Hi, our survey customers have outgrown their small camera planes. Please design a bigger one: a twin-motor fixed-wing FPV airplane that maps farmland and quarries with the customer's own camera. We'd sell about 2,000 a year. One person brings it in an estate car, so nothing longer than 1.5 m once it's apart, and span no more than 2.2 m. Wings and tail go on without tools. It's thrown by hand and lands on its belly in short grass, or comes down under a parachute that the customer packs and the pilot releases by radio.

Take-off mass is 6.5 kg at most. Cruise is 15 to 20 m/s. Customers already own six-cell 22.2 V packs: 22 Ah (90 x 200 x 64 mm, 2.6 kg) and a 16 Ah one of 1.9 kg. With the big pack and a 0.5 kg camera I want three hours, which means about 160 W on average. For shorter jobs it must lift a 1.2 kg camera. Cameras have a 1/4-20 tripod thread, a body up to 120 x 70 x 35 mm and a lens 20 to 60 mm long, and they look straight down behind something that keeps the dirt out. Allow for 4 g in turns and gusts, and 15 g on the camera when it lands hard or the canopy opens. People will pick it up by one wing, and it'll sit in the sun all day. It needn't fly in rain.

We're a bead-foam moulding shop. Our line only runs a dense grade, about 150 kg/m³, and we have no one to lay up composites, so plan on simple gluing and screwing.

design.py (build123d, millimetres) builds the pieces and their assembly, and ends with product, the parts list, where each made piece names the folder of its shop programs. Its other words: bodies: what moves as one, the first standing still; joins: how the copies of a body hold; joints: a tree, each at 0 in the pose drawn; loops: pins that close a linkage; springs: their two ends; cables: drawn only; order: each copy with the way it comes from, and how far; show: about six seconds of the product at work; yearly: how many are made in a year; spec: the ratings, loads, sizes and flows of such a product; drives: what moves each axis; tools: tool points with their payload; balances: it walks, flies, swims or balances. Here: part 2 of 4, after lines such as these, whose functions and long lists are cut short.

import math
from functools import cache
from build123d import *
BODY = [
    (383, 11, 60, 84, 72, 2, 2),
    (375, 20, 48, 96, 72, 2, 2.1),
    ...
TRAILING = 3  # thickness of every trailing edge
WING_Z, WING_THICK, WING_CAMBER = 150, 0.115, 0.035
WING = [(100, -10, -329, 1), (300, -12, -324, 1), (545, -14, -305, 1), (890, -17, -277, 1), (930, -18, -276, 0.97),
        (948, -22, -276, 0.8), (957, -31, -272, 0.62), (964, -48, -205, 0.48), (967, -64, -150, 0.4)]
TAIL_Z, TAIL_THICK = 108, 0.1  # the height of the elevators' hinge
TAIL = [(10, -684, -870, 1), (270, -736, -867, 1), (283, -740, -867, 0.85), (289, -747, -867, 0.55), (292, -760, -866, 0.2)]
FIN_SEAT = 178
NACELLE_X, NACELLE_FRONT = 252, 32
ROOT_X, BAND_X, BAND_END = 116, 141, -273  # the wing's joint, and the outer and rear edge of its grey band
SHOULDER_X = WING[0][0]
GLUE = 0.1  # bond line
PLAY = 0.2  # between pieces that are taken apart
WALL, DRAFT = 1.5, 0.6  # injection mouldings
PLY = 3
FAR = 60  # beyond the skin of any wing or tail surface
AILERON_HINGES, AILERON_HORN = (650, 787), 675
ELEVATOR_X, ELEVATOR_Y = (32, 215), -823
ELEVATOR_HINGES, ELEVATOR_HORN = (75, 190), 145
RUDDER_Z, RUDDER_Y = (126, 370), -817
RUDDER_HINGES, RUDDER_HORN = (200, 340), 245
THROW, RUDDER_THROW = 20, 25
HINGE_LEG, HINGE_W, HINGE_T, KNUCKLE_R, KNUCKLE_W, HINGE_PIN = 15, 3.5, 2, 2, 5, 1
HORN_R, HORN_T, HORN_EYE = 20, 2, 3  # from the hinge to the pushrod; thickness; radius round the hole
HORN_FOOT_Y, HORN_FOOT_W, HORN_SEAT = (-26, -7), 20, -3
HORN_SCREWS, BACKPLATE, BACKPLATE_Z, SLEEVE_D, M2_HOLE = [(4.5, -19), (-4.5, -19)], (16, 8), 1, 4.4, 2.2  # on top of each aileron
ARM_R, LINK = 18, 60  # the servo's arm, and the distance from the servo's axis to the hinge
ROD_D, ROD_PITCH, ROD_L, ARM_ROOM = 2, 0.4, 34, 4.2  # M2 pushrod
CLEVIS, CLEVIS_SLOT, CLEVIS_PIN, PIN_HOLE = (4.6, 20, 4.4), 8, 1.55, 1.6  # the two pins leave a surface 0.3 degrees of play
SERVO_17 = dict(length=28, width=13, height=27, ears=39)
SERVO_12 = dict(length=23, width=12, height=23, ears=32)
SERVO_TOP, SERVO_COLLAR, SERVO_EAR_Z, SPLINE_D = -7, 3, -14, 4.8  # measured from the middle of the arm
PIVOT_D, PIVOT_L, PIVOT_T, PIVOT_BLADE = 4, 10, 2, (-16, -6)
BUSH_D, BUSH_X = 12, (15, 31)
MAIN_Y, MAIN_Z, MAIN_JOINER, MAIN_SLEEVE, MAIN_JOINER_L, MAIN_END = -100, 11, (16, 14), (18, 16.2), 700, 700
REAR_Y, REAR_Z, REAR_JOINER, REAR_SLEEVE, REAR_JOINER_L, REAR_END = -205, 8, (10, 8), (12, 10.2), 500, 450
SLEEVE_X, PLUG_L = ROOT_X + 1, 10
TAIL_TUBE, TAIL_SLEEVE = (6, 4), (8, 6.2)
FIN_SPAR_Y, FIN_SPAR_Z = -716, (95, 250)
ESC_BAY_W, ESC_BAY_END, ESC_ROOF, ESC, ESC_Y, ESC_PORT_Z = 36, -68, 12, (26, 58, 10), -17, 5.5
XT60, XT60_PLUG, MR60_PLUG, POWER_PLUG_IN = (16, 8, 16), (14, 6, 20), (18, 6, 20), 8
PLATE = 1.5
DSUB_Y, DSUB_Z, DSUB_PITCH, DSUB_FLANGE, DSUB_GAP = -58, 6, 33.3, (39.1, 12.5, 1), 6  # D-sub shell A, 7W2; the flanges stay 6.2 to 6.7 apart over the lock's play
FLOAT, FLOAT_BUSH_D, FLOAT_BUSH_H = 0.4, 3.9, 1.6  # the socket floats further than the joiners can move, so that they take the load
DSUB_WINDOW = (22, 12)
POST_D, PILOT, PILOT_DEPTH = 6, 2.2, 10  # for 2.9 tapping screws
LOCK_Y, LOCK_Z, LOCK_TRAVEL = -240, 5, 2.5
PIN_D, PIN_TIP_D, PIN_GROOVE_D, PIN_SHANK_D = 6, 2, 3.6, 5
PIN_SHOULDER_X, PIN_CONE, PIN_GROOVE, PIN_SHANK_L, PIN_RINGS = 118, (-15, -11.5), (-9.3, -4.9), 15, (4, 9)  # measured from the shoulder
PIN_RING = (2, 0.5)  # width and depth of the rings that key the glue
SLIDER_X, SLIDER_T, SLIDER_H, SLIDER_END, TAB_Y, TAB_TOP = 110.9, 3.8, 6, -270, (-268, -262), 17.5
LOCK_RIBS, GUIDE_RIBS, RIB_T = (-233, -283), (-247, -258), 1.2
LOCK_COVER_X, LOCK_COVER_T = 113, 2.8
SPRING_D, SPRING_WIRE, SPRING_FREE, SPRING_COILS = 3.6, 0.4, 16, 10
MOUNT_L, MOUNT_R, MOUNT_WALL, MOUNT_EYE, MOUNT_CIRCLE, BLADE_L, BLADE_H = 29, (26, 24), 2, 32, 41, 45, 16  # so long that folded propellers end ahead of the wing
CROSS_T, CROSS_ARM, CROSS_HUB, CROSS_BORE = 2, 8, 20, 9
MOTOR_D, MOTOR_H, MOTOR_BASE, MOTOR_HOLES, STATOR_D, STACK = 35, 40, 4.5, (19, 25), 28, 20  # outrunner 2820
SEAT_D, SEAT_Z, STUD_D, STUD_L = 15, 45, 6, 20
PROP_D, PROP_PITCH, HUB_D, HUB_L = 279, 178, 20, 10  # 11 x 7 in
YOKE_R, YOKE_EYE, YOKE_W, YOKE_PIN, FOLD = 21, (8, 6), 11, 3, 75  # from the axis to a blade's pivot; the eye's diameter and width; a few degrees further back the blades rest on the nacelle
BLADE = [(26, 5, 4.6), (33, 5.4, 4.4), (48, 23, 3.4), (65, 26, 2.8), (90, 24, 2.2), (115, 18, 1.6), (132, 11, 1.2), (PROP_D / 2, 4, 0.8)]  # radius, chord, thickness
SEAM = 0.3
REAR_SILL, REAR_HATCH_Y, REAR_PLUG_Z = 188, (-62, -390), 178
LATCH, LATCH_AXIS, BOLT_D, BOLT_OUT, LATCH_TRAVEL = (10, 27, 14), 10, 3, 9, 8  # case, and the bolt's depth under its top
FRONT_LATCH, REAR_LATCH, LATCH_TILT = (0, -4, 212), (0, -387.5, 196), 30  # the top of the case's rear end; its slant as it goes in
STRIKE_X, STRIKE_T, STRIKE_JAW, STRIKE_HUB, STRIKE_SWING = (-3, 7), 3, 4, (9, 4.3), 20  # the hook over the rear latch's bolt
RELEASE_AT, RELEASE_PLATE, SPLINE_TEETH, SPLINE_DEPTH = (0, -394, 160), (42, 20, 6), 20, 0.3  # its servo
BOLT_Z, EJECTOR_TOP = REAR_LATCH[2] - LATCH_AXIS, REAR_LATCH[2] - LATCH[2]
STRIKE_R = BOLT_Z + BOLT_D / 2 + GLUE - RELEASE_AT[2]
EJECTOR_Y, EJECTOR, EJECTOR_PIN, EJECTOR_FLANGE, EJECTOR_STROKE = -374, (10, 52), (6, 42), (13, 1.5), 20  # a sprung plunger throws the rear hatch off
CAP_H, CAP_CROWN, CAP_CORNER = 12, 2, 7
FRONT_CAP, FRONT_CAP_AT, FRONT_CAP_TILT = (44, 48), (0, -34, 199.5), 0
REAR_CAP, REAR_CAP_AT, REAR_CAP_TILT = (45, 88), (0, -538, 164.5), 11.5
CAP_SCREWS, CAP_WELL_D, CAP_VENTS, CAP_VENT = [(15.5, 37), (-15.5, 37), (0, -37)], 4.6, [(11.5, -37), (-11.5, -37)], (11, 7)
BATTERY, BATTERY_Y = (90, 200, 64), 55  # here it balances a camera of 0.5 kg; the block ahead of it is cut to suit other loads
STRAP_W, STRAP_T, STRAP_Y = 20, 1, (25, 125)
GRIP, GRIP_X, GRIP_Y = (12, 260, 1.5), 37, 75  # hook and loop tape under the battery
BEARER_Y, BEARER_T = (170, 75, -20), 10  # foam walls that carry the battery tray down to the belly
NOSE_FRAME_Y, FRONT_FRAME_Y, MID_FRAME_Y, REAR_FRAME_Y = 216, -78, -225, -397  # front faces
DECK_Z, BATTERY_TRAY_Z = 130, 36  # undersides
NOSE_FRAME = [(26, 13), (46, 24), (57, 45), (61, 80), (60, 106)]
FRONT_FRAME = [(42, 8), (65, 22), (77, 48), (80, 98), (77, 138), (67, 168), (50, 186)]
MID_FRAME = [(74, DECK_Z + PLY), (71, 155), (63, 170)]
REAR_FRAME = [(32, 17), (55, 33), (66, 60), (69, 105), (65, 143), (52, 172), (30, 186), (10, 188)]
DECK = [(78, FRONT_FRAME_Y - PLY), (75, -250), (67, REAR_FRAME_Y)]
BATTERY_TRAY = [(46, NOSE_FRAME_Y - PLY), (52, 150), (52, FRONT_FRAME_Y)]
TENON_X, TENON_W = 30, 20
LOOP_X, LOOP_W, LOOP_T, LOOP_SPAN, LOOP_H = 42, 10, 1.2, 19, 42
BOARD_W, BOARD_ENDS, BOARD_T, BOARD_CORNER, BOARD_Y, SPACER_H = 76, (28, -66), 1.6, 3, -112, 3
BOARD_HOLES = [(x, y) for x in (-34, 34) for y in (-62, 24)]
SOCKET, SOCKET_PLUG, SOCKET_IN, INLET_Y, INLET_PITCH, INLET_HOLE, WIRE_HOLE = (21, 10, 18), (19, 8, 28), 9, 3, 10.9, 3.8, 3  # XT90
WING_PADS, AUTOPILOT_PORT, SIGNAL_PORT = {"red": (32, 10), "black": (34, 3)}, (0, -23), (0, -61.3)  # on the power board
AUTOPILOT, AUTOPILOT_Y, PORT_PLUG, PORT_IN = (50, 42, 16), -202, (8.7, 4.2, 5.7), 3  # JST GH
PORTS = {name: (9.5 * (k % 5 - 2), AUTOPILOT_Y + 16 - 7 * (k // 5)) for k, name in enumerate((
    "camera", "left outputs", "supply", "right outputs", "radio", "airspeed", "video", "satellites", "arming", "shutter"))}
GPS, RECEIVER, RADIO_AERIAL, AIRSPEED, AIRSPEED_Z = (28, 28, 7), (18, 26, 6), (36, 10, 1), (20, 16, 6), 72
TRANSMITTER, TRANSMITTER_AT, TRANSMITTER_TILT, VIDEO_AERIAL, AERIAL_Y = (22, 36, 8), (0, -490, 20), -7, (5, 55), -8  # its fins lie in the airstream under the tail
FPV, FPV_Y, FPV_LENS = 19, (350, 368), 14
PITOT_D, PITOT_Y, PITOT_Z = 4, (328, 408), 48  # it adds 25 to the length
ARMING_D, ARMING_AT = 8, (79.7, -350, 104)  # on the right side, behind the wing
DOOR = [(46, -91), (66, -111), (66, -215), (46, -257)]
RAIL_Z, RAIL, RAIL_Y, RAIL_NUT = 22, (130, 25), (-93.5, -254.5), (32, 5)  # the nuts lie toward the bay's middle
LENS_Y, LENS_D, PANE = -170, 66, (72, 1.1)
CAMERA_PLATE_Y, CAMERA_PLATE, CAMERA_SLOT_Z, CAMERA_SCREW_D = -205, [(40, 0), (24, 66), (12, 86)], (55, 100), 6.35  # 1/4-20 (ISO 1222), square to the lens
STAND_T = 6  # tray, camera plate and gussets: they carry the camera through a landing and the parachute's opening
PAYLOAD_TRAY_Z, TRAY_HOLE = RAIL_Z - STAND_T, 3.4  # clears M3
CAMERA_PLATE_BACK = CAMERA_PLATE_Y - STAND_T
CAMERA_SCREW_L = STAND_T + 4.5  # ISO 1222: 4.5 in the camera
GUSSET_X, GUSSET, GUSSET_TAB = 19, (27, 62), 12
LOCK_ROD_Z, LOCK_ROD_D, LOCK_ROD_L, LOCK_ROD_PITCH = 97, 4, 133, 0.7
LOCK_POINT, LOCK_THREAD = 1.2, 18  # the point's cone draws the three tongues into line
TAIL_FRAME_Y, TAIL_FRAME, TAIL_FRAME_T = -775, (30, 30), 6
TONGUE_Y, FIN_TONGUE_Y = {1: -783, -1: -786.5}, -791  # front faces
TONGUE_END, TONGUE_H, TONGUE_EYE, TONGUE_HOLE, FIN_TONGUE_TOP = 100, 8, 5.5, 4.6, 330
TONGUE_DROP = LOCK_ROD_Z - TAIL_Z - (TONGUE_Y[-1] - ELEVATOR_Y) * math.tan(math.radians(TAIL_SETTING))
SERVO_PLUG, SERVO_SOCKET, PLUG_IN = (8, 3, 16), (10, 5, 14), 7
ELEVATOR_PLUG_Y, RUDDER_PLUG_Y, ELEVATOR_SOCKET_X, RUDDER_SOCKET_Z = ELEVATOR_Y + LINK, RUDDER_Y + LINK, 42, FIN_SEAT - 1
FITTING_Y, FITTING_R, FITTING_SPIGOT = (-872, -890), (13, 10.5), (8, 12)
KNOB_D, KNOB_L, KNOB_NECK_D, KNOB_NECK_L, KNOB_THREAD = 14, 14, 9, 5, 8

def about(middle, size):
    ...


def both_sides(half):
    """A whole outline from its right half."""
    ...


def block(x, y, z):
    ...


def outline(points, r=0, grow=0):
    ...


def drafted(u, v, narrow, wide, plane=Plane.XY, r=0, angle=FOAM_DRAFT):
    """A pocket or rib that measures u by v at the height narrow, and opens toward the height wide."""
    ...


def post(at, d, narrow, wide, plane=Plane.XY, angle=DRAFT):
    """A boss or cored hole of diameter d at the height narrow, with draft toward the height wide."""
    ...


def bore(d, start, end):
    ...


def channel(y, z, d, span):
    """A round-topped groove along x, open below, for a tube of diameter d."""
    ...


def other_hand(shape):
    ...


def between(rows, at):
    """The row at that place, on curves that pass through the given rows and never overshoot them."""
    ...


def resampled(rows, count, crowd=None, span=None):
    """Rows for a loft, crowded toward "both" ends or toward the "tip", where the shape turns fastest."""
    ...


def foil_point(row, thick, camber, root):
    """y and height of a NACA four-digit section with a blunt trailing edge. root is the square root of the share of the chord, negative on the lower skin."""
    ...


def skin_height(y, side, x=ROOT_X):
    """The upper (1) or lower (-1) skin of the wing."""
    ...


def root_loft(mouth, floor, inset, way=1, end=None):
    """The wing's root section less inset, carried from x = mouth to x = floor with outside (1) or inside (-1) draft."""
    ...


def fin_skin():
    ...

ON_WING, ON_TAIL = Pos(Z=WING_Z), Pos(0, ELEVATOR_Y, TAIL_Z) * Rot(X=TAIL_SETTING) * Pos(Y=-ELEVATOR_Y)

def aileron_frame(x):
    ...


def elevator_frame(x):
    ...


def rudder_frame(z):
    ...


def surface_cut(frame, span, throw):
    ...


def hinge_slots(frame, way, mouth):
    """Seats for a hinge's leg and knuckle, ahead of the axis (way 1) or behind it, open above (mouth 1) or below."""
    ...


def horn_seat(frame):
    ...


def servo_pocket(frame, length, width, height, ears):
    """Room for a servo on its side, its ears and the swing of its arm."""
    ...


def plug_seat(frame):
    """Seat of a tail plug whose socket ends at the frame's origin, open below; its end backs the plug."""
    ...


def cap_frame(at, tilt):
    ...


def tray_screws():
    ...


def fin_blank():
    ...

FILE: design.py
def fin_pockets():  # on the right side
    frame = rudder_frame(0)
    return [
        frame.location * channel(FIN_SPAR_Y - RUDDER_Y, 0, TAIL_TUBE[0], (FIN_SEAT - 5, FIN_SPAR_Z[1])),
        drafted((FIN_SEAT - 5, FIN_TONGUE_TOP + GLUE), (FIN_TONGUE_Y - RUDDER_Y + GLUE / 2, FIN_TONGUE_Y - RUDDER_Y - PLY - GLUE / 2), TONGUE_H / 2, -FAR / 3, frame, angle=1),
        servo_pocket(rudder_frame(RUDDER_HORN), **SERVO_17),
        plug_seat(frame.shift_origin((0, RUDDER_PLUG_Y, RUDDER_SOCKET_Z))),
        drafted((FIN_SEAT + 5, RUDDER_HORN - 20), about(LINK, 4), 2, -FAR / 3, frame),  # the servo's lead
        *[slot for z in RUDDER_HINGES for slot in hinge_slots(rudder_frame(z), 1, -1)],
    ]


@cache
def make_fin():
    with BuildPart() as fin:
        add(fin_blank())
        for pocket in fin_pockets():
            add(pocket, mode=Mode.SUBTRACT)
    return fin.part


@cache
def rudder_blank():
    return fin_skin() & surface_cut(rudder_frame(0), RUDDER_Z, RUDDER_THROW)


def rudder_pockets():  # on the right side
    return [horn_seat(rudder_frame(RUDDER_HORN)), *[slot for z in RUDDER_HINGES for slot in hinge_slots(rudder_frame(z), -1, -1)]]


@cache
def make_rudder():
    with BuildPart() as rudder:
        add(rudder_blank())
        for pocket in rudder_pockets():
            add(pocket, mode=Mode.SUBTRACT)
    return rudder.part


# ---------------------------------------------------------------- wing joint: ribs and lock
def root_rib(mouth, floor, end, room_end, bores):
    """A cup with the wing's section: its floor is glued to the foam, its mouth faces the joint."""
    way = math.copysign(1, mouth - floor)
    inner, flange = floor + way * PLATE, mouth - way * (DSUB_GAP / 2 + DSUB_FLANGE[2])
    with BuildPart() as rib:
        add(root_loft(mouth, floor, 0, end=end))
        add(root_loft(mouth + way, inner, WALL, end=room_end), mode=Mode.SUBTRACT)
        for at, d in zip(((MAIN_Y, MAIN_Z), (REAR_Y, REAR_Z)), bores):  # spar bosses
            add(post(at, d + 2 * WALL + 0.2, mouth - way, inner - way, Plane.YZ, angle=1))
            add(post(at, d, floor - way, mouth, Plane.YZ), mode=Mode.SUBTRACT)
        for y in about(DSUB_Y, DSUB_PITCH):  # connector posts
            add(post((y, DSUB_Z), POST_D, flange, inner - way, Plane.YZ))
            add(post((y, DSUB_Z), PILOT, flange - way * PILOT_DEPTH, mouth, Plane.YZ), mode=Mode.SUBTRACT)
        add(drafted(about(DSUB_Y, DSUB_WINDOW[0]), about(DSUB_Z, DSUB_WINDOW[1]), floor - way, inner + way, Plane.YZ, r=4, angle=DRAFT), mode=Mode.SUBTRACT)
    return rib.part


def tab_notch(grow=0.0):
    return drafted((TAB_Y[0] - LOCK_TRAVEL - grow, TAB_Y[1] + grow), (LOCK_Z + SLIDER_H / 2 + 2, FAR / 2), SLIDER_X - SLIDER_T / 2 - PLAY - grow, ROOT_X + 1, Plane.YZ, angle=DRAFT)


@cache
def make_right_fuselage_rib():
    inner, low = SHOULDER_X + PLATE, SLIDER_X - SLIDER_T / 2 - GLUE
    with BuildPart() as rib:
        add(root_rib(ROOT_X, SHOULDER_X, None, WING[0][2] + 7, (MAIN_JOINER[0] + PLAY, REAR_JOINER[0] + PLAY)))
        for y in LOCK_RIBS + GUIDE_RIBS:  # they carry the lock's slider and cover
            add(drafted(about(y, RIB_T), (skin_height(y, -1) + 0.9, skin_height(y, 1) - 0.9), LOCK_COVER_X, inner - 1, Plane.YZ, angle=DRAFT))
        add(drafted((GUIDE_RIBS[0] + 2, GUIDE_RIBS[1] - 2), about(LOCK_Z, SLIDER_H + PLAY), low, ROOT_X, Plane.YZ, angle=DRAFT), mode=Mode.SUBTRACT)
        add(tab_notch(), mode=Mode.SUBTRACT)
    return rib.part


def make_left_fuselage_rib():
    return other_hand(make_right_fuselage_rib())


def wing_rib_corings(grow=0.0):
    """They hollow the posts and the boss from the glued face."""
    post_floor = ROOT_X + PLAY + DSUB_GAP / 2 + DSUB_FLANGE[2] + PILOT_DEPTH + WALL
    return [*[post((y, DSUB_Z), POST_D - 2 * WALL + grow, post_floor - grow, BAND_X + 1, Plane.YZ) for y in about(DSUB_Y, DSUB_PITCH)],
            post((LOCK_Y, LOCK_Z), PIN_SHANK_D + grow, PIN_SHOULDER_X + PIN_SHANK_L + 1 + WALL - grow, BAND_X + 1, Plane.YZ)]


@cache
def make_right_wing_rib():
    with BuildPart() as rib:
        add(root_rib(ROOT_X + PLAY, BAND_X, BAND_END, BAND_END, (MAIN_SLEEVE[0] + GLUE, REAR_SLEEVE[0] + GLUE)))
        add(post((LOCK_Y, LOCK_Z), PIN_SHANK_D + 2 * WALL, PIN_SHOULDER_X, BAND_X - 1, Plane.YZ))  # boss for the lock pin
        add(post((LOCK_Y, LOCK_Z), PIN_SHANK_D + GLUE / 2, PIN_SHOULDER_X + PIN_SHANK_L + 1, ROOT_X, Plane.YZ), mode=Mode.SUBTRACT)
        add(wing_rib_corings(), mode=Mode.SUBTRACT)
    return rib.part


def make_left_wing_rib():
    return other_hand(make_right_wing_rib())


def lock_pin_profile():
    """Radius and height, from the nose to the end of the shank; the shoulder lies at 0."""
    r, groove, shank = PIN_D / 2, PIN_GROOVE_D / 2, PIN_SHANK_D / 2
    width, depth = PIN_RING
    rings = [p for z in PIN_RINGS for p in ((shank, z), (shank - depth, z), (shank - depth, z + width), (shank, z + width))]
    return [(PIN_TIP_D / 2, PIN_CONE[0]), (r, PIN_CONE[1]), (r, PIN_GROOVE[0]), (groove, PIN_GROOVE[0]), (groove, PIN_GROOVE[1]), (r, PIN_GROOVE[1]),
            (r, 0), (shank, 0), *rings, (shank, PIN_SHANK_L - 0.5), (shank - 0.5, PIN_SHANK_L)]


def make_lock_pin():
    with BuildPart() as pin:
        with BuildSketch(Plane.XZ):
            Polygon((0, PIN_SHANK_L), *lock_pin_profile()[::-1], (0, PIN_CONE[0]), align=None)
        revolve(axis=Axis.Z)
    return pin.part


def make_lock_slider():
    """Its end drops into the pin's groove; its tab stands in the notch of the band."""
    nose, low, high = LOCK_Y - PIN_GROOVE_D / 2 - GLUE, *about(LOCK_Z, SLIDER_H)
    with BuildPart() as slider:
        with BuildSketch(Plane.YZ):
            Polygon((nose, low), (nose, high), (TAB_Y[1], high), (TAB_Y[1], TAB_TOP), (TAB_Y[0], TAB_TOP), (TAB_Y[0], high), (SLIDER_END, high), (SLIDER_END, low), align=None)
        extrude(amount=SLIDER_T / 2, both=True)
        add(bore(SPRING_D - 2 * SPRING_WIRE - PLAY, (0, SLIDER_END, LOCK_Z), (0, SLIDER_END - 7, LOCK_Z)))  # guides the spring
    return slider.part


def make_lock_cover():
    """Glued to the rib's walls all along; it takes the slider's thrust when the wing is pulled"""
    ends = (LOCK_RIBS[1] - 1, LOCK_RIBS[0] + 1)
    with BuildPart() as cover:
        with BuildSketch(Plane.YZ):
            with BuildLine():
                low, high = ([(y, skin_height(y, side) - side * (WALL + PLAY)) for y in (ends[0], sum(ends) / 2, ends[1])] for side in (-1, 1))
                ThreePointArc(*low)
                ThreePointArc(*high)
                Line(low[0], high[0])
                Line(low[2], high[2])
            make_face()
            with Locations((LOCK_Y, LOCK_Z)):
                Circle(PIN_D / 2 + PLAY, mode=Mode.SUBTRACT)
        extrude(amount=LOCK_COVER_T / 2, both=True)
    return cover.part


SPRING_L = SLIDER_END - LOCK_RIBS[1] - RIB_T / 2


def make_lock_spring():
    return tube((SPRING_D, SPRING_D - 2 * SPRING_WIRE), SPRING_L)


# ---------------------------------------------------------------- other mouldings
def mount_screws():
    return PolarLocations(MOUNT_CIRCLE / 2, 4, 45)


def mount_blade(side):
    root, tip = MOUNT_L - MOUNT_WALL, -BLADE_L
    return drafted((side * (MOUNT_EYE / 2 + 0.7), side * (ESC_BAY_W / 2 - 0.3)), about(0, BLADE_H), tip, root + 0.5, angle=0.5)


def make_motor_mount():
    """The nacelle's nose and firewall; z points forward. Two blades are glued into the foam"""
    with BuildPart() as mount:
        Cone(*MOUNT_R, MOUNT_L, align=(Align.CENTER, Align.CENTER, Align.MIN))
        fillet(mount.edges().group_by(Axis.Z)[-1], 2)
        Cone(MOUNT_R[0] - MOUNT_WALL, MOUNT_R[1] - MOUNT_WALL + 0.3, MOUNT_L - MOUNT_WALL, align=(Align.CENTER, Align.CENTER, Align.MIN), mode=Mode.SUBTRACT)
        for place in mount_screws().local_locations:
            at = (place.position.X, place.position.Y)
            add(post(at, POST_D, MOUNT_L - PILOT_DEPTH, MOUNT_L - MOUNT_WALL + 0.3))
            add(post(at, PILOT + GLUE, MOUNT_L + 1, MOUNT_L - PILOT_DEPTH - 1), mode=Mode.SUBTRACT)
        add(post((0, 0), MOUNT_EYE, MOUNT_L + 1, 0), mode=Mode.SUBTRACT)
        add([mount_blade(side) for side in (1, -1)])
    return mount.part


def horn_blank():
    """Drawn in its hinge frame."""
    rear, front = HORN_FOOT_Y
    with BuildPart() as horn:
        with BuildSketch(Plane.YZ):
            Polygon((front, HORN_SEAT - 1), (rear, HORN_SEAT - 1), (rear, HORN_SEAT - 4), (-HORN_EYE / 2, -HORN_R - HORN_EYE * 0.8), (0, -HORN_R + HORN_EYE), (front, -HORN_R + 7), align=None)
            with Locations((0, -HORN_R)):
                Circle(HORN_EYE)
        extrude(amount=HORN_T / 2, both=True)
        with BuildSketch(Plane.YZ):
            with Locations(((front + rear) / 2, HORN_SEAT - HORN_T / 2)):
                Rectangle(front - rear, HORN_T)
        extrude(amount=HORN_FOOT_W / 2, both=True, taper=DRAFT)
    return horn.part


def make_horn():
    """Its glued foot bears 0.3 MPa with a stalled servo. On the ailerons it is screwed to a backplate too"""
    with BuildPart() as horn:
        add(horn_blank())
        with Locations(Plane.YZ):
            with Locations((0, -HORN_R)):
                Hole(PIN_HOLE / 2)
        with Locations(*HORN_SCREWS):
            Hole(M2_HOLE / 2)
    return horn.part


def make_backplate():
    """z points down through the aileron; the sleeves keep the screws from crushing the foam."""
    with BuildPart() as plate:
        with BuildSketch():
            RectangleRounded(*BACKPLATE, 3)
        extrude(amount=WALL)
        for x, _ in HORN_SCREWS:
            add(post((x, 0), SLEEVE_D, WALL + BACKPLATE_Z - HORN_SEAT, 1))
            add(bore(M2_HOLE, (x, 0, -1), (x, 0, FAR)), mode=Mode.SUBTRACT)
    return plate.part


def make_elevator_pivot():
    """End plate of an elevator, with the pin that runs in the fuselage's bush; drawn in the hinge frame."""
    row = between(TAIL, ELEVATOR_X[0])
    chord = ELEVATOR_Y - row[2]
    thick = foil_point(row, TAIL_THICK, 0, math.sqrt((row[1] - ELEVATOR_Y + 3) / (row[1] - row[2]))).Y
    with BuildPart() as pivot:
        with BuildSketch(Plane.YZ):
            Polygon((-3, -thick), (0, -PIVOT_D * 0.75), (0, PIVOT_D * 0.75), (-3, thick), (-chord, TRAILING / 2), (-chord, -TRAILING / 2), align=None)
            Circle(PIVOT_D * 0.75)
        extrude(amount=PIVOT_T)
        add(post((0, 0), PIVOT_D - 0.2, -PIVOT_L, 0, Plane.YZ))
        add(drafted(PIVOT_BLADE, about(0, 1.8), PIVOT_T + PIVOT_L, PIVOT_T, Plane.YZ, angle=DRAFT))  # glued into the foam
    return pivot.part


def make_pivot_bush():
    length = BUSH_X[1] - BUSH_X[0]
    with BuildPart() as bush:
        add(post((0, 0), BUSH_D, 0, length))
        add(post((0, 0), PIVOT_D - GLUE, -1, length + 1), mode=Mode.SUBTRACT)  # its draft follows the pin's
        chamfer(bush.edges().filter_by(GeomType.CIRCLE).group_by(Axis.Z)[-1].sort_by(SortBy.RADIUS)[0], 0.4)
    return bush.part


def make_tail_fitting():
    """Black cap at the tail's tip that guides the lock screw; z points back."""
    length = FITTING_Y[0] - FITTING_Y[1]
    low = (Align.CENTER, Align.CENTER, Align.MIN)
    with BuildPart() as fitting:
        Cone(*FITTING_R, length, align=low)
        fillet(fitting.edges().group_by(Axis.Z)[-1], 2)
        Cone(FITTING_R[0] - 2, FITTING_R[1] - 1.8, length - 2, align=low, mode=Mode.SUBTRACT)
        add(post((0, 0), FITTING_SPIGOT[0], -FITTING_SPIGOT[1], length - 1))
        add(post((0, 0), LOCK_ROD_D + 2 * PLAY, length + 1, -FITTING_SPIGOT[1] - 1), mode=Mode.SUBTRACT)
    return fitting.part


def crowned(size, inset=0.0):
    """The solid of a top plate, or what lies inset under its skin."""
    w, l = size
    with BuildPart() as solid:
        with BuildSketch():
            RectangleRounded(w - 2 * inset, l - 2 * inset, CAP_CORNER - inset)
        extrude(amount=CAP_H + 1, taper=1)
        with BuildSketch(Plane.XZ):
            with BuildLine():
                edge = CAP_H - inset - 4 * CAP_CROWN
                ThreePointArc((-w, edge), (0, CAP_H - inset), (w, edge))
                Polyline((w, edge), (w, -1), (-w, -1), (-w, edge))
            make_face()
        extrude(amount=l, both=True, mode=Mode.INTERSECT)
    return solid.part


def bolt_notch(grow=0.0):
    top = FRONT_LATCH[2] - LATCH_AXIS + BOLT_D / 2 + GLUE - FRONT_CAP_AT[2]
    return drafted(about(0, BOLT_D + 1 + 2 * grow), about(FRONT_CAP[1] / 2, 8), top + grow, -1, angle=3)


def make_front_plate():
    with BuildPart() as plate:
        add(crowned(FRONT_CAP))
        add(crowned(FRONT_CAP, WALL), mode=Mode.SUBTRACT)  # room for the radio's aerial
        add(bolt_notch(), mode=Mode.SUBTRACT)  # takes the front latch's bolt
    return plate.part


def cap_wells(grow=0.0):
    return [post(at, CAP_WELL_D + 2 * grow, WALL - grow, CAP_H + 1) for at in CAP_SCREWS]


def make_rear_plate():
    with BuildPart() as plate:
        add(crowned(REAR_CAP))
        add(crowned(REAR_CAP, WALL) - cap_wells(WALL), mode=Mode.SUBTRACT)  # room for the satellite receiver
        add(cap_wells(), mode=Mode.SUBTRACT)
        with Locations(*CAP_SCREWS):
            Hole(M2_HOLE / 2)
        with BuildSketch():
            with Locations(*CAP_VENTS):
                RectangleRounded(*CAP_VENT, 2.5)
        extrude(amount=CAP_H, mode=Mode.SUBTRACT)
    return plate.part


def spline(grow=0.0):
    """The serration of a servo's output."""
    radii = [SPLINE_D / 2 + grow - SPLINE_DEPTH * (k % 2) for k in range(2 * SPLINE_TEETH)]
    return Face(outline([Vector(r, 0).rotate(Axis.Z, 180 * k / SPLINE_TEETH) for k, r in enumerate(radii)]))


def make_latch_strike():
    """A hook on the release servo's output; z points back. Its jaw is concentric with the output, so that the bolt's pull cannot turn it."""
    tip, back = STRIKE_X
    hub_d, hub_l = STRIKE_HUB
    throat = BOLT_D / 2 + 0.7
    with BuildPart() as strike:
        with BuildSketch():
            Circle(STRIKE_R + STRIKE_JAW)
            Circle(STRIKE_R, mode=Mode.SUBTRACT)
            with Locations(((tip + back) / 2, STRIKE_R)):
                Rectangle(back - tip, 3 * STRIKE_JAW, mode=Mode.INTERSECT)
            Polygon((tip, 0), (hub_d / 2 - 1, 0), (back, STRIKE_R - 10), (back, STRIKE_R + 1), (throat, STRIKE_R + 1), (throat, STRIKE_R - 5), (tip, hub_d), align=None)
        extrude(amount=STRIKE_T)
        add(post((0, 0), hub_d, hub_l, 0))
        with BuildSketch(Plane.XY.offset(WALL)):
            add(spline(0.02))
        extrude(amount=hub_l, mode=Mode.SUBTRACT)
        Hole(M2_HOLE / 2)
    return strike.part


def tenons(y, way, length=PLY):
    """Two tenons that stand out from the edge at y."""
    with BuildSketch() as pair:
        with Locations((TENON_X, y + way * length / 2), (-TENON_X, y + way * length / 2)):
            Rectangle(TENON_W, length)
    return pair.sketch


def mortises(*heights, sheet=PLY):
    with BuildSketch() as slots:
        with Locations(*[(x, z + sheet / 2) for x in (TENON_X, -TENON_X) for z in heights]):
            Rectangle(TENON_W + PLAY, sheet + PLAY)
    return slots.sketch


def panel(half):
    face = Face(outline(both_sides(half)))
    return face if face.normal_at().Z > 0 else -face


def make_nose_frame():
    """Stops the battery in a crash; the tray ties it to the front frame."""
    with BuildPart() as frame:
        with BuildSketch():
            add(panel(NOSE_FRAME))
            add(mortises(BATTERY_TRAY_Z), mode=Mode.SUBTRACT)
            with Locations((0, BATTERY_TRAY_Z - 11)):
                SlotOverall(56, 12, mode=Mode.SUBTRACT)
            with Locations((0, AIRSPEED_Z)):
                with GridLocations(54, 30, 2, 2):
                    Circle(12, mode=Mode.SUBTRACT)
        extrude(amount=PLY)
    return frame.part


def make_front_frame():
    with BuildPart() as frame:
        with BuildSketch():
            add(panel(FRONT_FRAME))
            add(mortises(DECK_Z, BATTERY_TRAY_Z), mode=Mode.SUBTRACT)
            with Locations((0, (BATTERY_TRAY_Z + PLY + DECK_Z) / 2)):
                RectangleRounded(130, DECK_Z - BATTERY_TRAY_Z - 15, 14, mode=Mode.SUBTRACT)
            with Locations((0, DECK_Z + 24)):  # plug and wires
                RectangleRounded(114, 34, 8, mode=Mode.SUBTRACT)
            with Locations((0, BATTERY_TRAY_Z - 3)):
                SlotOverall(30, 12, mode=Mode.SUBTRACT)
        extrude(amount=PLY)
    return frame.part


def make_mid_frame():
    """The beam that takes the parachute loops' pull to the fuselage's sides."""
    with BuildPart() as frame:
        with BuildSketch():
            add(panel(MID_FRAME))
            add(tenons(DECK_Z + PLY, -1))
            with Locations((0, (MID_FRAME[0][1] + MID_FRAME[-1][1]) / 2)):
                SlotOverall(2 * LOOP_X - LOOP_W - 4, 17, mode=Mode.SUBTRACT)
        extrude(amount=PLY)
    return frame.part


def release_window():
    """Takes the release servo's case."""
    length, width = SERVO_12["length"], SERVO_12["width"]
    with BuildSketch() as window:
        with Locations(((width - length) / 2, RELEASE_AT[2])):
            Rectangle(length + 2 * PLAY, width + 2 * PLAY)
    return window.sketch


def make_rear_frame():
    with BuildPart() as frame:
        with BuildSketch():
            add(panel(REAR_FRAME))
            add([mortises(DECK_Z), release_window()], mode=Mode.SUBTRACT)
            with Locations((0, 80)):
                RectangleRounded(110, 90, 26, mode=Mode.SUBTRACT)
            with Locations((40, DECK_Z + 20), (-40, DECK_Z + 20)):
                Circle(11, mode=Mode.SUBTRACT)
            with Locations((0, BOLT_Z + BOLT_D)):  # the latch's bolt rises through it
                Rectangle(BOLT_D + 2, 4 * BOLT_D, mode=Mode.SUBTRACT)
        extrude(amount=PLY)
    return frame.part


def make_release_plate():
    with BuildPart() as plate:
        with BuildSketch():
            with Locations(((SERVO_12["width"] - SERVO_12["length"]) / 2, RELEASE_AT[2])):
                RectangleRounded(*RELEASE_PLATE[:2], 3)
            add(release_window(), mode=Mode.SUBTRACT)
        extrude(amount=RELEASE_PLATE[2])
    return plate.part


def board_screws():
    return [(x, BOARD_Y + y) for x, y in BOARD_HOLES]


def make_deck():
    """Carries power board and autopilot ahead of the mid frame, and is the parachute bay's floor behind it."""
    with BuildPart() as deck:
        with BuildSketch():
            add(panel(DECK))
            add([tenons(DECK[0][1], 1), tenons(DECK[-1][1], -1)])
            add(mortises(MID_FRAME_Y - PLY), mode=Mode.SUBTRACT)
            with Locations(*board_screws()):
                Circle(1.7, mode=Mode.SUBTRACT)
            with Locations((0, MID_FRAME_Y - PLY / 2)):
                with GridLocations(2 * LOOP_X, LOOP_SPAN + 2 * LOOP_T, 2, 2):
                    Rectangle(LOOP_W + 1, 2 * LOOP_T, mode=Mode.SUBTRACT)
            with Locations((0, EJECTOR_Y)):
                Circle(EJECTOR[0] / 2 + GLUE / 2, mode=Mode.SUBTRACT)
            with Locations((0, AUTOPILOT_Y)):
                RectangleRounded(34, 26, 6, mode=Mode.SUBTRACT)
            with Locations((0, -305)):  # too small for the packed canopy to sag through
                with GridLocations(40, 31, 3, 4):
                    RectangleRounded(34, 26, 6, mode=Mode.SUBTRACT)
            for x, y, size in ((54, -174, (24, 66)), (54, -100, (24, 26)), (60, -128, (12, 18)), (19, -132, (32, 70)), (32, -380, (46, 20))):  # leads, air for the board, and lightening
                with Locations((x, y), (-x, y)):
                    RectangleRounded(*size, 5, mode=Mode.SUBTRACT)
        extrude(amount=PLY)
    return deck.part


def make_battery_tray():
    """Two strips under the battery's tapes, with a cross piece on each bearer."""
    edges = (NOSE_FRAME_Y - PLY - BEARER_T / 2, *BEARER_Y, FRONT_FRAME_Y + BEARER_T / 2)
    with BuildPart() as tray:
        with BuildSketch():
            add(panel(BATTERY_TRAY))
            add([tenons(NOSE_FRAME_Y - PLY, 1), tenons(FRONT_FRAME_Y, -1)])
            with Locations(*[(x, y) for x in about(0, BATTERY[0] + STRAP_T) for y in STRAP_Y]):
                Rectangle(3, STRAP_W + 2, mode=Mode.SUBTRACT)
            for front, rear in zip(edges, edges[1:]):
                with Locations((0, (front + rear) / 2)):
                    RectangleRounded(2 * GRIP_X - GRIP[0] - 4, front - rear - BEARER_T, 8, mode=Mode.SUBTRACT)
        extrude(amount=PLY)
    return tray.part


def make_payload_rail():
    with BuildPart() as rail:
        with BuildSketch():
            Rectangle(*RAIL)
            with Locations((RAIL_NUT[0], -RAIL_NUT[1]), (-RAIL_NUT[0], -RAIL_NUT[1])):
                Circle(TRAY_NUT[1] / 2 + GLUE, mode=Mode.SUBTRACT)
            with Locations((0, -2)):
                SlotOverall(2 * RAIL_NUT[0] - 20, 9, mode=Mode.SUBTRACT)
        extrude(amount=PLY)
    return rail.part


def payload_tray_blank():
    with BuildPart() as tray:
        with BuildSketch():
            add(panel(DOOR))
            offset(amount=-SEAM, kind=Kind.INTERSECTION)
            add(mortises(CAMERA_PLATE_BACK, sheet=STAND_T), mode=Mode.SUBTRACT)
            with Locations((0, CAMERA_PLATE_BACK - GUSSET[0] / 2)):
                with GridLocations(2 * GUSSET_X, 0, 2, 1):
                    Rectangle(STAND_T + PLAY, GUSSET_TAB + PLAY, mode=Mode.SUBTRACT)
            with Locations((0, LENS_Y)):
                Circle(LENS_D / 2, mode=Mode.SUBTRACT)
            for places, size in (([(0, -114)], (44, 32)), ([(0, -231)], (24, 36)), ([(44, -126), (-44, -126)], (24, 26)), ([(40, -226), (-40, -226)], (20, 22))):  # lightening; the door shuts them
                with Locations(*places):
                    RectangleRounded(*size, 6, mode=Mode.SUBTRACT)
        extrude(amount=STAND_T)
    return tray.part


def make_payload_tray():
    with BuildPart() as tray:
        add(payload_tray_blank())
        with Locations(*tray_screws()):
            Hole(TRAY_HOLE / 2)
    return tray.part


def make_camera_plate():
    """Stands on the payload tray. The camera's base lies on it, so that its lens looks down; the slot suits lenses 20 to 60 long."""
    low, high = (z - RAIL_Z for z in CAMERA_SLOT_Z)
    with BuildPart() as plate:
        with BuildSketch():
            add(panel(CAMERA_PLATE))
            add(tenons(0, -1, STAND_T))
            with Locations((0, (low + high) / 2)):
                SlotCenterToCenter(high - low, CAMERA_SCREW_D + 0.25, rotation=90, mode=Mode.SUBTRACT)
            with Locations((0, GUSSET[1] / 2)):
                with GridLocations(2 * GUSSET_X, 0, 2, 1):
                    Rectangle(STAND_T + PLAY, GUSSET_TAB + PLAY, mode=Mode.SUBTRACT)
            with Locations((0, 14)):
                RectangleRounded(26, 16, 6, mode=Mode.SUBTRACT)
        extrude(amount=STAND_T)
    return plate.part


def make_gusset():
    foot, height = GUSSET
    with BuildPart() as gusset:
        with BuildSketch():
            Polygon((0, 0), (foot, 0), (foot, 4), (4, height), (0, height), align=None)
            with Locations((foot / 2, -STAND_T / 2)):
                Rectangle(GUSSET_TAB, STAND_T)
            with Locations((-STAND_T / 2, height / 2)):
                Rectangle(STAND_T, GUSSET_TAB)
        extrude(amount=STAND_T)
    return gusset.part


def make_receiver_shelf():
    """Under the rear plate: it carries the satellite receiver and the nuts, and lets the cooling air by."""
    with BuildPart() as shelf:
        with BuildSketch():
            RectangleRounded(*REAR_CAP, CAP_CORNER)
            with Locations(*CAP_SCREWS):
                Circle(M2_HOLE / 2, mode=Mode.SUBTRACT)
            with GridLocations(0, GPS[1] + 18, 1, 2):
                RectangleRounded(REAR_CAP[0] - 10, 16, 4, mode=Mode.SUBTRACT)
            RectangleRounded(GPS[0] - 8, GPS[1] - 8, 4, mode=Mode.SUBTRACT)
        extrude(amount=PLY)
    return shelf.part

def make_tail_frame():
    with BuildPart() as frame:
        with BuildSketch():
            Rectangle(*TAIL_FRAME)
            Circle(TAIL_NUT[1] / 2 + GLUE, mode=Mode.SUBTRACT)
        extrude(amount=TAIL_FRAME_T)
    return frame.part


def make_tailplane_tongue():
    """Glued into a tailplane half; the lock screw goes through its eye."""
    drop, h = TONGUE_DROP, TONGUE_H / 2
    with BuildPart() as tongue:
        with BuildSketch():
            Polygon((0, drop - TONGUE_EYE), (26, -h), (TONGUE_END, -h), (TONGUE_END, h), (8, h), (-TONGUE_EYE + 1, drop + 3), align=None)
            with Locations((0, drop)):
                Circle(TONGUE_EYE)
                Circle(TONGUE_HOLE / 2, mode=Mode.SUBTRACT)
        extrude(amount=PLY)
    return tongue.part


def make_fin_tongue():
    with BuildPart() as tongue:
        with BuildSketch():
            add(panel([(TONGUE_EYE, LOCK_ROD_Z), (TONGUE_EYE, FIN_SEAT - 6), (TONGUE_H / 2, FIN_SEAT - 1), (TONGUE_H / 2, FIN_TONGUE_TOP)]))
            with Locations((0, LOCK_ROD_Z)):
                Circle(TONGUE_EYE)
                Circle(TONGUE_HOLE / 2, mode=Mode.SUBTRACT)
        extrude(amount=PLY)
    return tongue.part


# ---------------------------------------------------------------- metal
def motor_screws():
    """The motor's four M3 holes, on the diagonals."""
    return [Rot(Z=45 + 90 * k) * Pos(X=MOTOR_HOLES[k % 2] / 2) for k in range(4)]


def make_motor_cross():
    with BuildPart() as cross:
        with BuildSketch():
            for turn in (45, -45):
                SlotCenterToCenter(MOUNT_CIRCLE, CROSS_ARM, rotation=turn)
            Circle(CROSS_HUB / 2)
            Circle(CROSS_BORE / 2, mode=Mode.SUBTRACT)
            with Locations(*motor_screws(), *mount_screws().local_locations):
                Circle(1.6, mode=Mode.SUBTRACT)
        extrude(amount=CROSS_T)
    return cross.part


def make_tail_knob():
    with BuildPart() as knob:
        with BuildSketch(Plane.XZ):
            Polygon((LOCK_ROD_D / 2, 0), (KNOB_NECK_D / 2, 0), (KNOB_NECK_D / 2, KNOB_NECK_L), (KNOB_D / 2 - 0.5, KNOB_NECK_L), (KNOB_D / 2, KNOB_NECK_L + 0.5),
                    (KNOB_D / 2, KNOB_L - 0.5), (KNOB_D / 2 - 0.5, KNOB_L), (LOCK_ROD_D / 2, KNOB_L), align=None)
        revolve(axis=Axis.Z)
    return knob.part


def make_tail_lock_screw():
    """M4 at both ends, and plain where it bears in the tongues; z points back from its point"""
    r = LOCK_ROD_D / 2
    with BuildPart() as screw:
        with BuildSketch(Plane.XZ):
            Polygon((0, 0), (r - LOCK_POINT, 0), (r, LOCK_POINT), (r, LOCK_ROD_L - LOCK_POINT), (r - LOCK_POINT, LOCK_ROD_L), (0, LOCK_ROD_L), align=None)
        revolve(axis=Axis.Z)
    return screw.part


def make_power_board():
    with BuildPart() as board:
        with BuildSketch():
            with Locations((0, sum(BOARD_ENDS) / 2)):
                RectangleRounded(BOARD_W, BOARD_ENDS[0] - BOARD_ENDS[1], BOARD_CORNER)
            with Locations(*BOARD_HOLES):
                Circle(1.6, mode=Mode.SUBTRACT)
            with Locations(*[(x, INLET_Y) for x in about(0, INLET_PITCH)]):
                Circle(INLET_HOLE / 2, mode=Mode.SUBTRACT)
            with Locations(*[(side * x, y) for x, y in WING_PADS.values() for side in (1, -1)]):
                Circle(WIRE_HOLE / 2, mode=Mode.SUBTRACT)
        extrude(amount=BOARD_T)
    return board.part


UP = (Align.CENTER, Align.CENTER, Align.MIN)
DOWN = (Align.CENTER, Align.CENTER, Align.MAX)
TAIL_NUT, TRAY_NUT = (LOCK_ROD_D, 5.3, TAIL_FRAME_T - 0.5, 15), (3, 4, PLY - 0.5, 10)  # tee nuts: thread, barrel, its length, flange
TEE_FLANGE_T = 1
GRIPPED = -0.06  # a plug's play where the sprung contacts hold it


def tube(section, length):
    with BuildPart() as piece:
        with BuildSketch():
            Circle(section[0] / 2)
            Circle(section[1] / 2, mode=Mode.SUBTRACT)
        extrude(amount=length)
    return piece.part


def unit_case(size, r=2):
    with BuildPart() as case:
        with BuildSketch():
            RectangleRounded(*size[:2], r)
        extrude(amount=size[2])
    return case.part


def pan_screw(d, length, head_d, head_h, point=0.0):
    with BuildPart() as screw:
        Cylinder(head_d / 2, head_h, align=UP)
        fillet(screw.edges().group_by(Axis.Z)[-1], head_h / 2)
        with Locations((0, 0, head_h)):
            for turn in (0, 90):
                Box(head_d / 2, d / 4, head_h / 2, rotation=(0, 0, turn), align=DOWN, mode=Mode.SUBTRACT)
        Cylinder(d / 2, length - point, align=DOWN)
        if point:
            with Locations((0, 0, point - length)):
                Cone(d / 10, d / 2, point, align=DOWN)
    return screw.part


def hex_nut(d, flats, height):
    with BuildPart() as nut:
        with BuildSketch():
            RegularPolygon(flats / 2, 6, major_radius=False)
            Circle(d / 2, mode=Mode.SUBTRACT)
        extrude(amount=height)
    return nut.part


def tee_nut(d, barrel, length, flange):
    with BuildPart() as nut:
        Cylinder(flange / 2, TEE_FLANGE_T, align=UP)
        Cylinder(barrel / 2, length, align=DOWN)
        Hole(d / 2)
    return nut.part


def rod(d, length):
    with BuildPart() as piece:
        Cylinder(d / 2, length, align=DOWN)
    return piece.part


def make_clevis():
    """Its pin lies on the x axis; the pushrod screws in along y, and sets the length to a fifth of a millimetre."""
    w, l, h = CLEVIS
    with BuildPart() as clevis:
        add(block(about(0, w), (-h / 2, CLEVIS_SLOT + 2), about(0, h)))
        add(bore(2 * ROD_D, (0, CLEVIS_SLOT, 0), (0, l, 0)))
        add(block(about(0, HORN_T + PLAY), (-h, CLEVIS_SLOT), (-h, h)), mode=Mode.SUBTRACT)
        add([bore(ROD_D, (0, CLEVIS_SLOT, 0), (0, l, 0)), bore(CLEVIS_PIN - 0.03, (-w, 0, 0), (w, 0, 0))], mode=Mode.SUBTRACT)
    return clevis.part


def make_spar_plug(d):
    with BuildPart() as plug:
        Cylinder(d / 2 - GLUE / 2, PLUG_L, align=UP)
    return plug.part


def make_motor_stator():
    with BuildPart() as stator:
        with BuildSketch():
            Circle(MOTOR_D / 2 - 1)
            with PolarLocations(MOTOR_D / 2 - 2, 4):
                Circle(6, mode=Mode.SUBTRACT)  # open between the four arms
            with Locations(*motor_screws()):
                Circle(1.5, mode=Mode.SUBTRACT)
        extrude(amount=MOTOR_BASE)
        Cylinder(6.5, MOTOR_H - 6, align=UP)  # tube for the two ball bearings
        with BuildSketch(Plane.XY.offset(MOTOR_BASE + 6)):
            Circle(STATOR_D / 2)
            with PolarLocations(STATOR_D / 2, 12):
                Rectangle(10, 1.5, mode=Mode.SUBTRACT)  # between twelve coils
        extrude(amount=STACK)
        Hole(2.55)
    return stator.part


def make_motor_bell():
    with BuildPart() as bell:
        with BuildSketch(Plane.XZ):
            Polygon((0, 0.5), (2.5, 0.5), (2.5, MOTOR_H - 5.5), (STATOR_D / 2 + 0.3, MOTOR_H - 5.5), (STATOR_D / 2 + 0.3, MOTOR_BASE + 1), (MOTOR_D / 2, MOTOR_BASE + 1),
                    (MOTOR_D / 2, MOTOR_H - 4), (MOTOR_D / 2 - 5, MOTOR_H), (SEAT_D / 2, MOTOR_H), (SEAT_D / 2, SEAT_Z), (STUD_D / 2, SEAT_Z),
                    (STUD_D / 2, SEAT_Z + STUD_L), (0, SEAT_Z + STUD_L), align=None)
        revolve(axis=Axis.Z)
        with Locations((0, 0, MOTOR_H)):
            with PolarLocations(11, 6):
                Cylinder(2.5, 6, align=DOWN, mode=Mode.SUBTRACT)  # cooling holes
    return bell.part


@cache
def make_left_blade():
    """It pulls toward +z when it turns right-handed about z. Its eye turns on the yoke's pin."""
    (d, w), middle = YOKE_EYE, HUB_L / 2
    sections = []
    for r, chord, thick in resampled(BLADE, 20):  # the neck starts inside the eye's block
        angle = min(math.degrees(math.atan(PROP_PITCH / (2 * math.pi * r))), 8 + r)
        sections.append(Plane((r, 0, HUB_L / 2), x_dir=Vector(0, 1, 0).rotate(Axis.X, angle), z_dir=(1, 0, 0)) * Wire([Edge.make_ellipse(chord / 2, thick / 2)]))
    with BuildPart() as blade:
        add(Solid.make_loft(sections))
        add(block((YOKE_R, YOKE_R + d + 2), about(0, w), about(middle, d - 1)))
        add(bore(d - 2 * PLAY, (YOKE_R, -w / 2, middle), (YOKE_R, w / 2, middle)))
        add(bore(YOKE_PIN + PLAY / 2, (YOKE_R, -w, middle), (YOKE_R, w, middle)), mode=Mode.SUBTRACT)
    return blade.part


def make_right_blade():
    return other_hand(make_left_blade())


def make_propeller_yoke():
    """Hub with a fork and a pin for each blade."""
    (d, w), middle, pin_end = YOKE_EYE, HUB_L / 2, YOKE_W / 2 - 1
    with BuildPart() as yoke:
        Cylinder(HUB_D / 2, HUB_L, rotation=(0, 0, 90), align=UP)
        with BuildSketch(Plane.XZ):
            with Locations((0, middle)):
                SlotCenterToCenter(2 * YOKE_R, d)
        extrude(amount=YOKE_W / 2, both=True)
        for side in (1, -1):
            add(block((side * (YOKE_R - d / 2 - PLAY), side * (YOKE_R + d)), about(0, w + PLAY), (-1, HUB_L + 1)), mode=Mode.SUBTRACT)
            add(bore(YOKE_PIN, (side * YOKE_R, -pin_end, middle), (side * YOKE_R, pin_end, middle)))
        Hole(STUD_D / 2 + 0.05)
    return yoke.part


def make_speed_controller():
    with BuildPart() as controller:
        add(unit_case(ESC))
        with GridLocations(4, 0, 6, 1):
            Box(2, ESC[1] - 20, 2, align=UP, mode=Mode.SUBTRACT)  # cooling fins
        for way, plug in ((1, MR60_PLUG), (-1, XT60_PLUG)):  # sockets for the motor and for the supply
            ends = (way * ESC[1] / 2, way * (ESC[1] / 2 - POWER_PLUG_IN))
            add(block(about(0, plug[0] + GRIPPED), ends, about(ESC_PORT_Z, plug[1] + GRIPPED)), mode=Mode.SUBTRACT)
    return controller.part


def make_autopilot():
    with BuildPart() as case:
        add(unit_case(AUTOPILOT))
        with Locations(*[(x, y - AUTOPILOT_Y, AUTOPILOT[2]) for x, y in PORTS.values()]):
            Box(PORT_PLUG[0] + GRIPPED, PORT_PLUG[1] + GRIPPED, PORT_IN, align=DOWN, mode=Mode.SUBTRACT)
    return case.part


def make_video_transmitter():
    with BuildPart() as case:
        add(unit_case(TRANSMITTER))
        with GridLocations(4, 0, 5, 1):
            Box(2, TRANSMITTER[1], 3, align=UP, mode=Mode.SUBTRACT)  # cooling fins
        with Locations((0, AERIAL_Y, TRANSMITTER[2])):
            Hole(1.2 + GRIPPED / 10, 3)  # MMCX socket
    return case.part


def make_video_aerial():
    with BuildPart() as aerial:
        Cylinder(VIDEO_AERIAL[0] / 2, VIDEO_AERIAL[1], align=UP)
        fillet(aerial.edges().group_by(Axis.Z)[-1], 2)
        Cylinder(1.2, 3, align=DOWN)
    return aerial.part


def make_pitot_tube():
    """z points forward from its rear end; the side nipple takes the static pressure."""
    with BuildPart() as pitot:
        add(tube((PITOT_D, 1), PITOT_Y[1] - PITOT_Y[0]))
        fillet(pitot.edges().group_by(Axis.Z)[-1].sort_by(SortBy.RADIUS)[-1], 1.2)
        add(bore(2, (0, -1, 5), (0, -8, 5)))
    return pitot.part


def make_arming_button():
    with BuildPart() as button:
        Cylinder(ARMING_D / 2, 14, align=DOWN)
        Cylinder(ARMING_D / 2 + 1, 1, align=UP)
    return button.part


def make_camera_screw():
    with BuildPart() as screw:
        Cylinder(10, 5, align=UP)
        chamfer(screw.edges().group_by(Axis.Z)[-1], 0.5)
        Cylinder(CAMERA_SCREW_D / 2, CAMERA_SCREW_L, align=DOWN)
    return screw.part


def make_parachute_loop():
    """Round deck and mid frame. It takes a rear leg of the bridle; the front legs go round the main joiner."""
    with BuildPart() as loop:
        with BuildSketch(Plane.YZ):
            with Locations((0, LOOP_H / 2)):
                RectangleRounded(LOOP_SPAN + 2 * LOOP_T, LOOP_H + 2 * LOOP_T, LOOP_T)
                Rectangle(LOOP_SPAN, LOOP_H, mode=Mode.SUBTRACT)
        extrude(amount=LOOP_W / 2, both=True)
    return loop.part


def servo_case(length, width, height, ears):
    """The output's axis is z, and the arm's middle lies on z = 0."""
    middle = (width - length) / 2
    with BuildPart() as case:
        with Locations((middle, 0, SERVO_TOP)):
            Box(length, width, height, align=DOWN)
        fillet(case.edges().filter_by(Axis.Z), 0.8)
        with BuildSketch(Plane.XY.offset(SERVO_EAR_Z)):
            with Locations((middle, 0)):
                Rectangle(ears, width)
                with GridLocations((ears + length) / 2, 0, 2, 1):
                    Circle(1, mode=Mode.SUBTRACT)
        extrude(amount=2)
        with Locations((0, 0, SERVO_TOP)):
            Cylinder(width / 2 - 0.5, SERVO_COLLAR, align=UP)
            with Locations((-width / 2, 0)):
                Cylinder(3, SERVO_COLLAR, align=UP)
        with Locations((0, 0, SERVO_TOP + SERVO_COLLAR)):
            Hole(SPLINE_D / 2 + 0.05, 6)
    return case.part


def make_servo_arm():
    """The splined output with its arm screwed on."""
    with BuildPart() as arm:
        with BuildSketch():
            Circle(3.6)
            Polygon((-3, 0), (-2.6, -ARM_R), (2.6, -ARM_R), (3, 0), align=None)
            with Locations((0, -ARM_R)):
                Circle(2.8)
            with Locations(*[(0, -ARM_R + 4 * k) for k in range(3)]):
                Circle(PIN_HOLE / 2, mode=Mode.SUBTRACT)
        extrude(amount=HORN_T / 2, both=True)
        Cylinder(3.6, -SERVO_TOP - SERVO_COLLAR - PLAY, align=DOWN)
        Cylinder(SPLINE_D / 2, -SERVO_TOP - SERVO_COLLAR + 5.8, align=DOWN)
        Cylinder(2, HORN_T, align=UP)
    return arm.part


OUTPUT_END, OUTPUT_THREAD = -1, 6


def make_servo_output():
    """The splined output without an arm."""
    collar = SERVO_TOP + SERVO_COLLAR
    with BuildPart() as output:
        with Locations((0, 0, collar)):
            Cylinder(SPLINE_D / 2, 5.8, align=DOWN)
        with BuildSketch(Plane.XY.offset(collar)):
            add(spline(-0.01))
        extrude(amount=OUTPUT_END - collar)
        with Locations((0, 0, OUTPUT_END)):
            Hole(1, OUTPUT_THREAD)
    return output.part


def hinge_leg(way):
    return block(about(0, HINGE_W), (way * (KNUCKLE_R + 0.4), way * HINGE_LEG), about(0, HINGE_T))


def make_hinge_fork():
    with BuildPart() as fork:
        add(hinge_leg(1))
        add(block(about(0, KNUCKLE_W), (0, KNUCKLE_R + 0.9), about(0, HINGE_T)))
        Cylinder(KNUCKLE_R, KNUCKLE_W, rotation=(0, 90, 0))
        Box(KNUCKLE_W / 2 + PLAY, 2 * KNUCKLE_R + 0.4, 3 * KNUCKLE_R, mode=Mode.SUBTRACT)
        Cylinder(HINGE_PIN / 2, KNUCKLE_W, rotation=(0, 90, 0))
    return fork.part


def make_hinge_eye():
    with BuildPart() as eye:
        add(hinge_leg(-1))
        add(block(about(0, KNUCKLE_W / 2), (0, -KNUCKLE_R - 1), about(0, HINGE_T)))
        Cylinder(KNUCKLE_R, KNUCKLE_W / 2, rotation=(0, 90, 0))
        Cylinder(HINGE_PIN / 2 + 0.04, KNUCKLE_W, rotation=(0, 90, 0), mode=Mode.SUBTRACT)
    return eye.part


LATCH_TAB_Y, LATCH_TAB = 6, (3, 6, 6)


def make_ejector_case():
    """Its flange stands on z = 0, and its mouth is just under the hatch."""
    top = REAR_PLUG_Z - 2 - DECK_Z - PLY
    with BuildPart() as case:
        add(bore(EJECTOR[0], (0, 0, top), (0, 0, top - EJECTOR[1])))
        Cylinder(EJECTOR_FLANGE[0] / 2, EJECTOR_FLANGE[1], align=UP)
        with Locations((0, 0, top)):
            Hole(EJECTOR_PIN[0] / 2 + GLUE / 2, EJECTOR_PIN[1] - 5)
    return case.part


def make_latch_case():
    """The origin is the top of its rear end; the bolt stands out toward -y."""
    w, l, h = LATCH
    with BuildPart() as case:
        add(block(about(0, w), (0, l), (-h, 0)))
        add(bore(BOLT_D + GLUE, (0, 0, -LATCH_AXIS), (0, l - 1.5, -LATCH_AXIS)), mode=Mode.SUBTRACT)
        add(block(about(0, LATCH_TAB[0] + PLAY), (LATCH_TAB_Y, LATCH_TAB_Y + LATCH_TAB[1] + LATCH_TRAVEL), (-LATCH_AXIS, 0)), mode=Mode.SUBTRACT)
    return case.part


def make_latch_bolt():
    with BuildPart() as bolt:
        add(bore(BOLT_D, (0, -BOLT_OUT, -LATCH_AXIS), (0, LATCH_TAB_Y + LATCH_TAB[1], -LATCH_AXIS)))
        chamfer(bolt.edges().group_by(Axis.Y)[0], 0.6)
        add(block(about(0, LATCH_TAB[0] - 0.4), (LATCH_TAB_Y, LATCH_TAB_Y + LATCH_TAB[1]), (-LATCH_AXIS, LATCH_TAB[2])))
    return bolt.part


def dsub(male):
    """D-sub 7W2: two power and five signal contacts. The flange's back lies on z = 0."""
    w, h, t = DSUB_FLANGE
    with BuildPart() as half:
        with BuildSketch():
            RectangleRounded(w, h, 1)
            with GridLocations(DSUB_PITCH, 0, 2, 1):
                Circle(1.55 if male else FLOAT_BUSH_D / 2 + FLOAT, mode=Mode.SUBTRACT)
        extrude(amount=t)
        with BuildSketch():
            RectangleRounded(26, 10, 2)
        extrude(amount=-5)
        with BuildSketch(Plane.XY.offset(t)):
            RectangleRounded(26.2, 9.2, 3) if male else RectangleRounded(25, 8, 2.4)
            if male:
                RectangleRounded(25.2, 8.2, 2.5, mode=Mode.SUBTRACT)
        extrude(amount=6)
        with Locations((8, 0, -5), (-8, 0, -5)):
            Cylinder(2.5, 4, align=DOWN)  # solder cups of the power contacts
    return half.part


def make_float_bush():
    """The screw clamps it to the post, and the socket's flange slides under its head."""
    with BuildPart() as bush:
        Cylinder(FLOAT_BUSH_D / 2, FLOAT_BUSH_H, align=UP)
        with Locations((0, 0, FLOAT_BUSH_H)):
            Cylinder(POST_D / 2, FLOAT_BUSH_H - DSUB_FLANGE[2] - GLUE / 2, align=DOWN)
        Hole(1.5)
    return bush.part


def socket_shell(size, plug, depth, play=GLUE):
    with BuildPart() as socket:
        Box(*size, align=DOWN)
        Box(plug[0] + play, plug[1] + play, depth, align=DOWN, mode=Mode.SUBTRACT)
    return socket.part


def plug_body(size, depth):
    with BuildPart() as plug:
        with Locations((0, 0, -depth)):
            Box(*size, align=UP)
        chamfer(plug.edges().group_by(Axis.Z)[0], 0.7)
    return plug.part


def make_fpv_camera():
    with BuildPart() as camera:
        Box(FPV, FPV, FPV_Y[1] - FPV_Y[0], align=DOWN)
        Cylinder(FPV_LENS / 2, BODY[0][0] - FPV_Y[1] - 1, align=UP)
    return camera.part


def make_battery_strap():
    height = BATTERY[2] + GRIP[2] + PLY
    with BuildPart() as strap:
        with BuildSketch(Plane.XZ):
            with Locations((0, height / 2)):
                RectangleRounded(BATTERY[0] + 2 * STRAP_T, height + 2 * STRAP_T, STRAP_T)
                Rectangle(BATTERY[0], height, mode=Mode.SUBTRACT)
        extrude(amount=STRAP_W / 2, both=True)
    return strap.part


# ---------------------------------------------------------------- places
SIDES = {"Right": 1, "Left": -1}
CROSS_Y = NACELLE_FRONT + MOUNT_L
MOTOR_Y = CROSS_Y + CROSS_T
BOARD_Z = DECK_Z + PLY + SPACER_H
SOCKET_AT = (0, BOARD_Y + BOARD_ENDS[0], BOARD_Z + BOARD_T + SOCKET[1] / 2)
BATTERY_Z, BATTERY_FRONT = BATTERY_TRAY_Z + PLY + GRIP[2], BATTERY_Y + BATTERY[1] / 2
BLOCK_L = NOSE_FRAME_Y - PLY - BATTERY_FRONT
ESC_Z, WING_LEAD_Z, PORT_Z = WING_Z + ESC_ROOF - ESC[2], DECK_Z + PLY + XT60[0] / 2, DECK_Z + PLY + AUTOPILOT[2]
ON_FRONT_CAP, ON_REAR_CAP = cap_frame(FRONT_CAP_AT, FRONT_CAP_TILT).location, cap_frame(REAR_CAP_AT, REAR_CAP_TILT).location
ON_TRANSMITTER = cap_frame(TRANSMITTER_AT, TRANSMITTER_TILT).location
SHUTTER_Z = RAIL_Z + PLY + SERVO_SOCKET[1] / 2


def facing(at, way, x=None):
    """A place whose z points that way."""
    return Plane(at, x_dir=x or ((1, 0, 0) if way[0] == 0 else (0, 1, 0)), z_dir=way).location


def upright(y):
    """For a sheet drawn in x and z, whose front face lies at y."""
    return Plane.XZ.offset(-y).location


def on_nacelle(side, y):
    return facing((side * NACELLE_X, y, WING_Z), (0, 1, 0))


def dsub_place(side, male):
    way = -side if male else side
    return facing((side * ROOT_X - way * (DSUB_GAP / 2 + DSUB_FLANGE[2]) + side * PLAY * male, DSUB_Y, WING_Z + DSUB_Z), (way, 0, 0))


def along_x(side, x, y, z):
    return facing((side * x, y, z), (side, 0, 0))


# Each control surface: the body that carries it, its hinge frame at the horn, those at its hinges, the way its servo's output points, its servo and its throw
SURFACES = {
    **{f"{name.lower()} aileron": (f"{name.lower()} wing", ON_WING * aileron_frame(s * AILERON_HORN).location, [ON_WING * aileron_frame(s * x).location for x in AILERON_HINGES], s, 17, THROW) for name, s in SIDES.items()},
    **{f"{name.lower()} elevator": ("fuselage", ON_TAIL * elevator_frame(s * ELEVATOR_HORN).location, [ON_TAIL * elevator_frame(s * x).location for x in ELEVATOR_HINGES], s, 12, THROW) for name, s in SIDES.items()},
    "rudder": ("fuselage", rudder_frame(RUDDER_HORN).location, [rudder_frame(z).location for z in RUDDER_HINGES], 1, 17, RUDDER_THROW),
}
HORNS = [surface[1] for surface in SURFACES.values()]
AILERON_HORNS = HORNS[:2]
HINGES = [frame for surface in SURFACES.values() for frame in surface[2]]


def servo_places(grams, arm=False):
    """Cases lie with their long end toward the hinge; arms point to the horn's side."""
    return [frame * facing((0, LINK, ARM_R - HORN_R), (hand, 0, 0), (0, hand if arm else 1, 0)) for _, frame, _, hand, size, _ in SURFACES.values() if size == grams]


if __name__ == "__main__":
    sides = SIDES.values()
    tapping, nut = pan_screw(2.9, 9.5, 5.6, 2.4, 2.3), hex_nut(3, 5.5, 2.4)
    small_screw, small_nut = pan_screw(2, 10, 4, 1.6), hex_nut(2, 4, 1.6)
    main_sleeve, rear_sleeve = tube(MAIN_SLEEVE, MAIN_END - SLEEVE_X), tube(REAR_SLEEVE, REAR_END - SLEEVE_X)
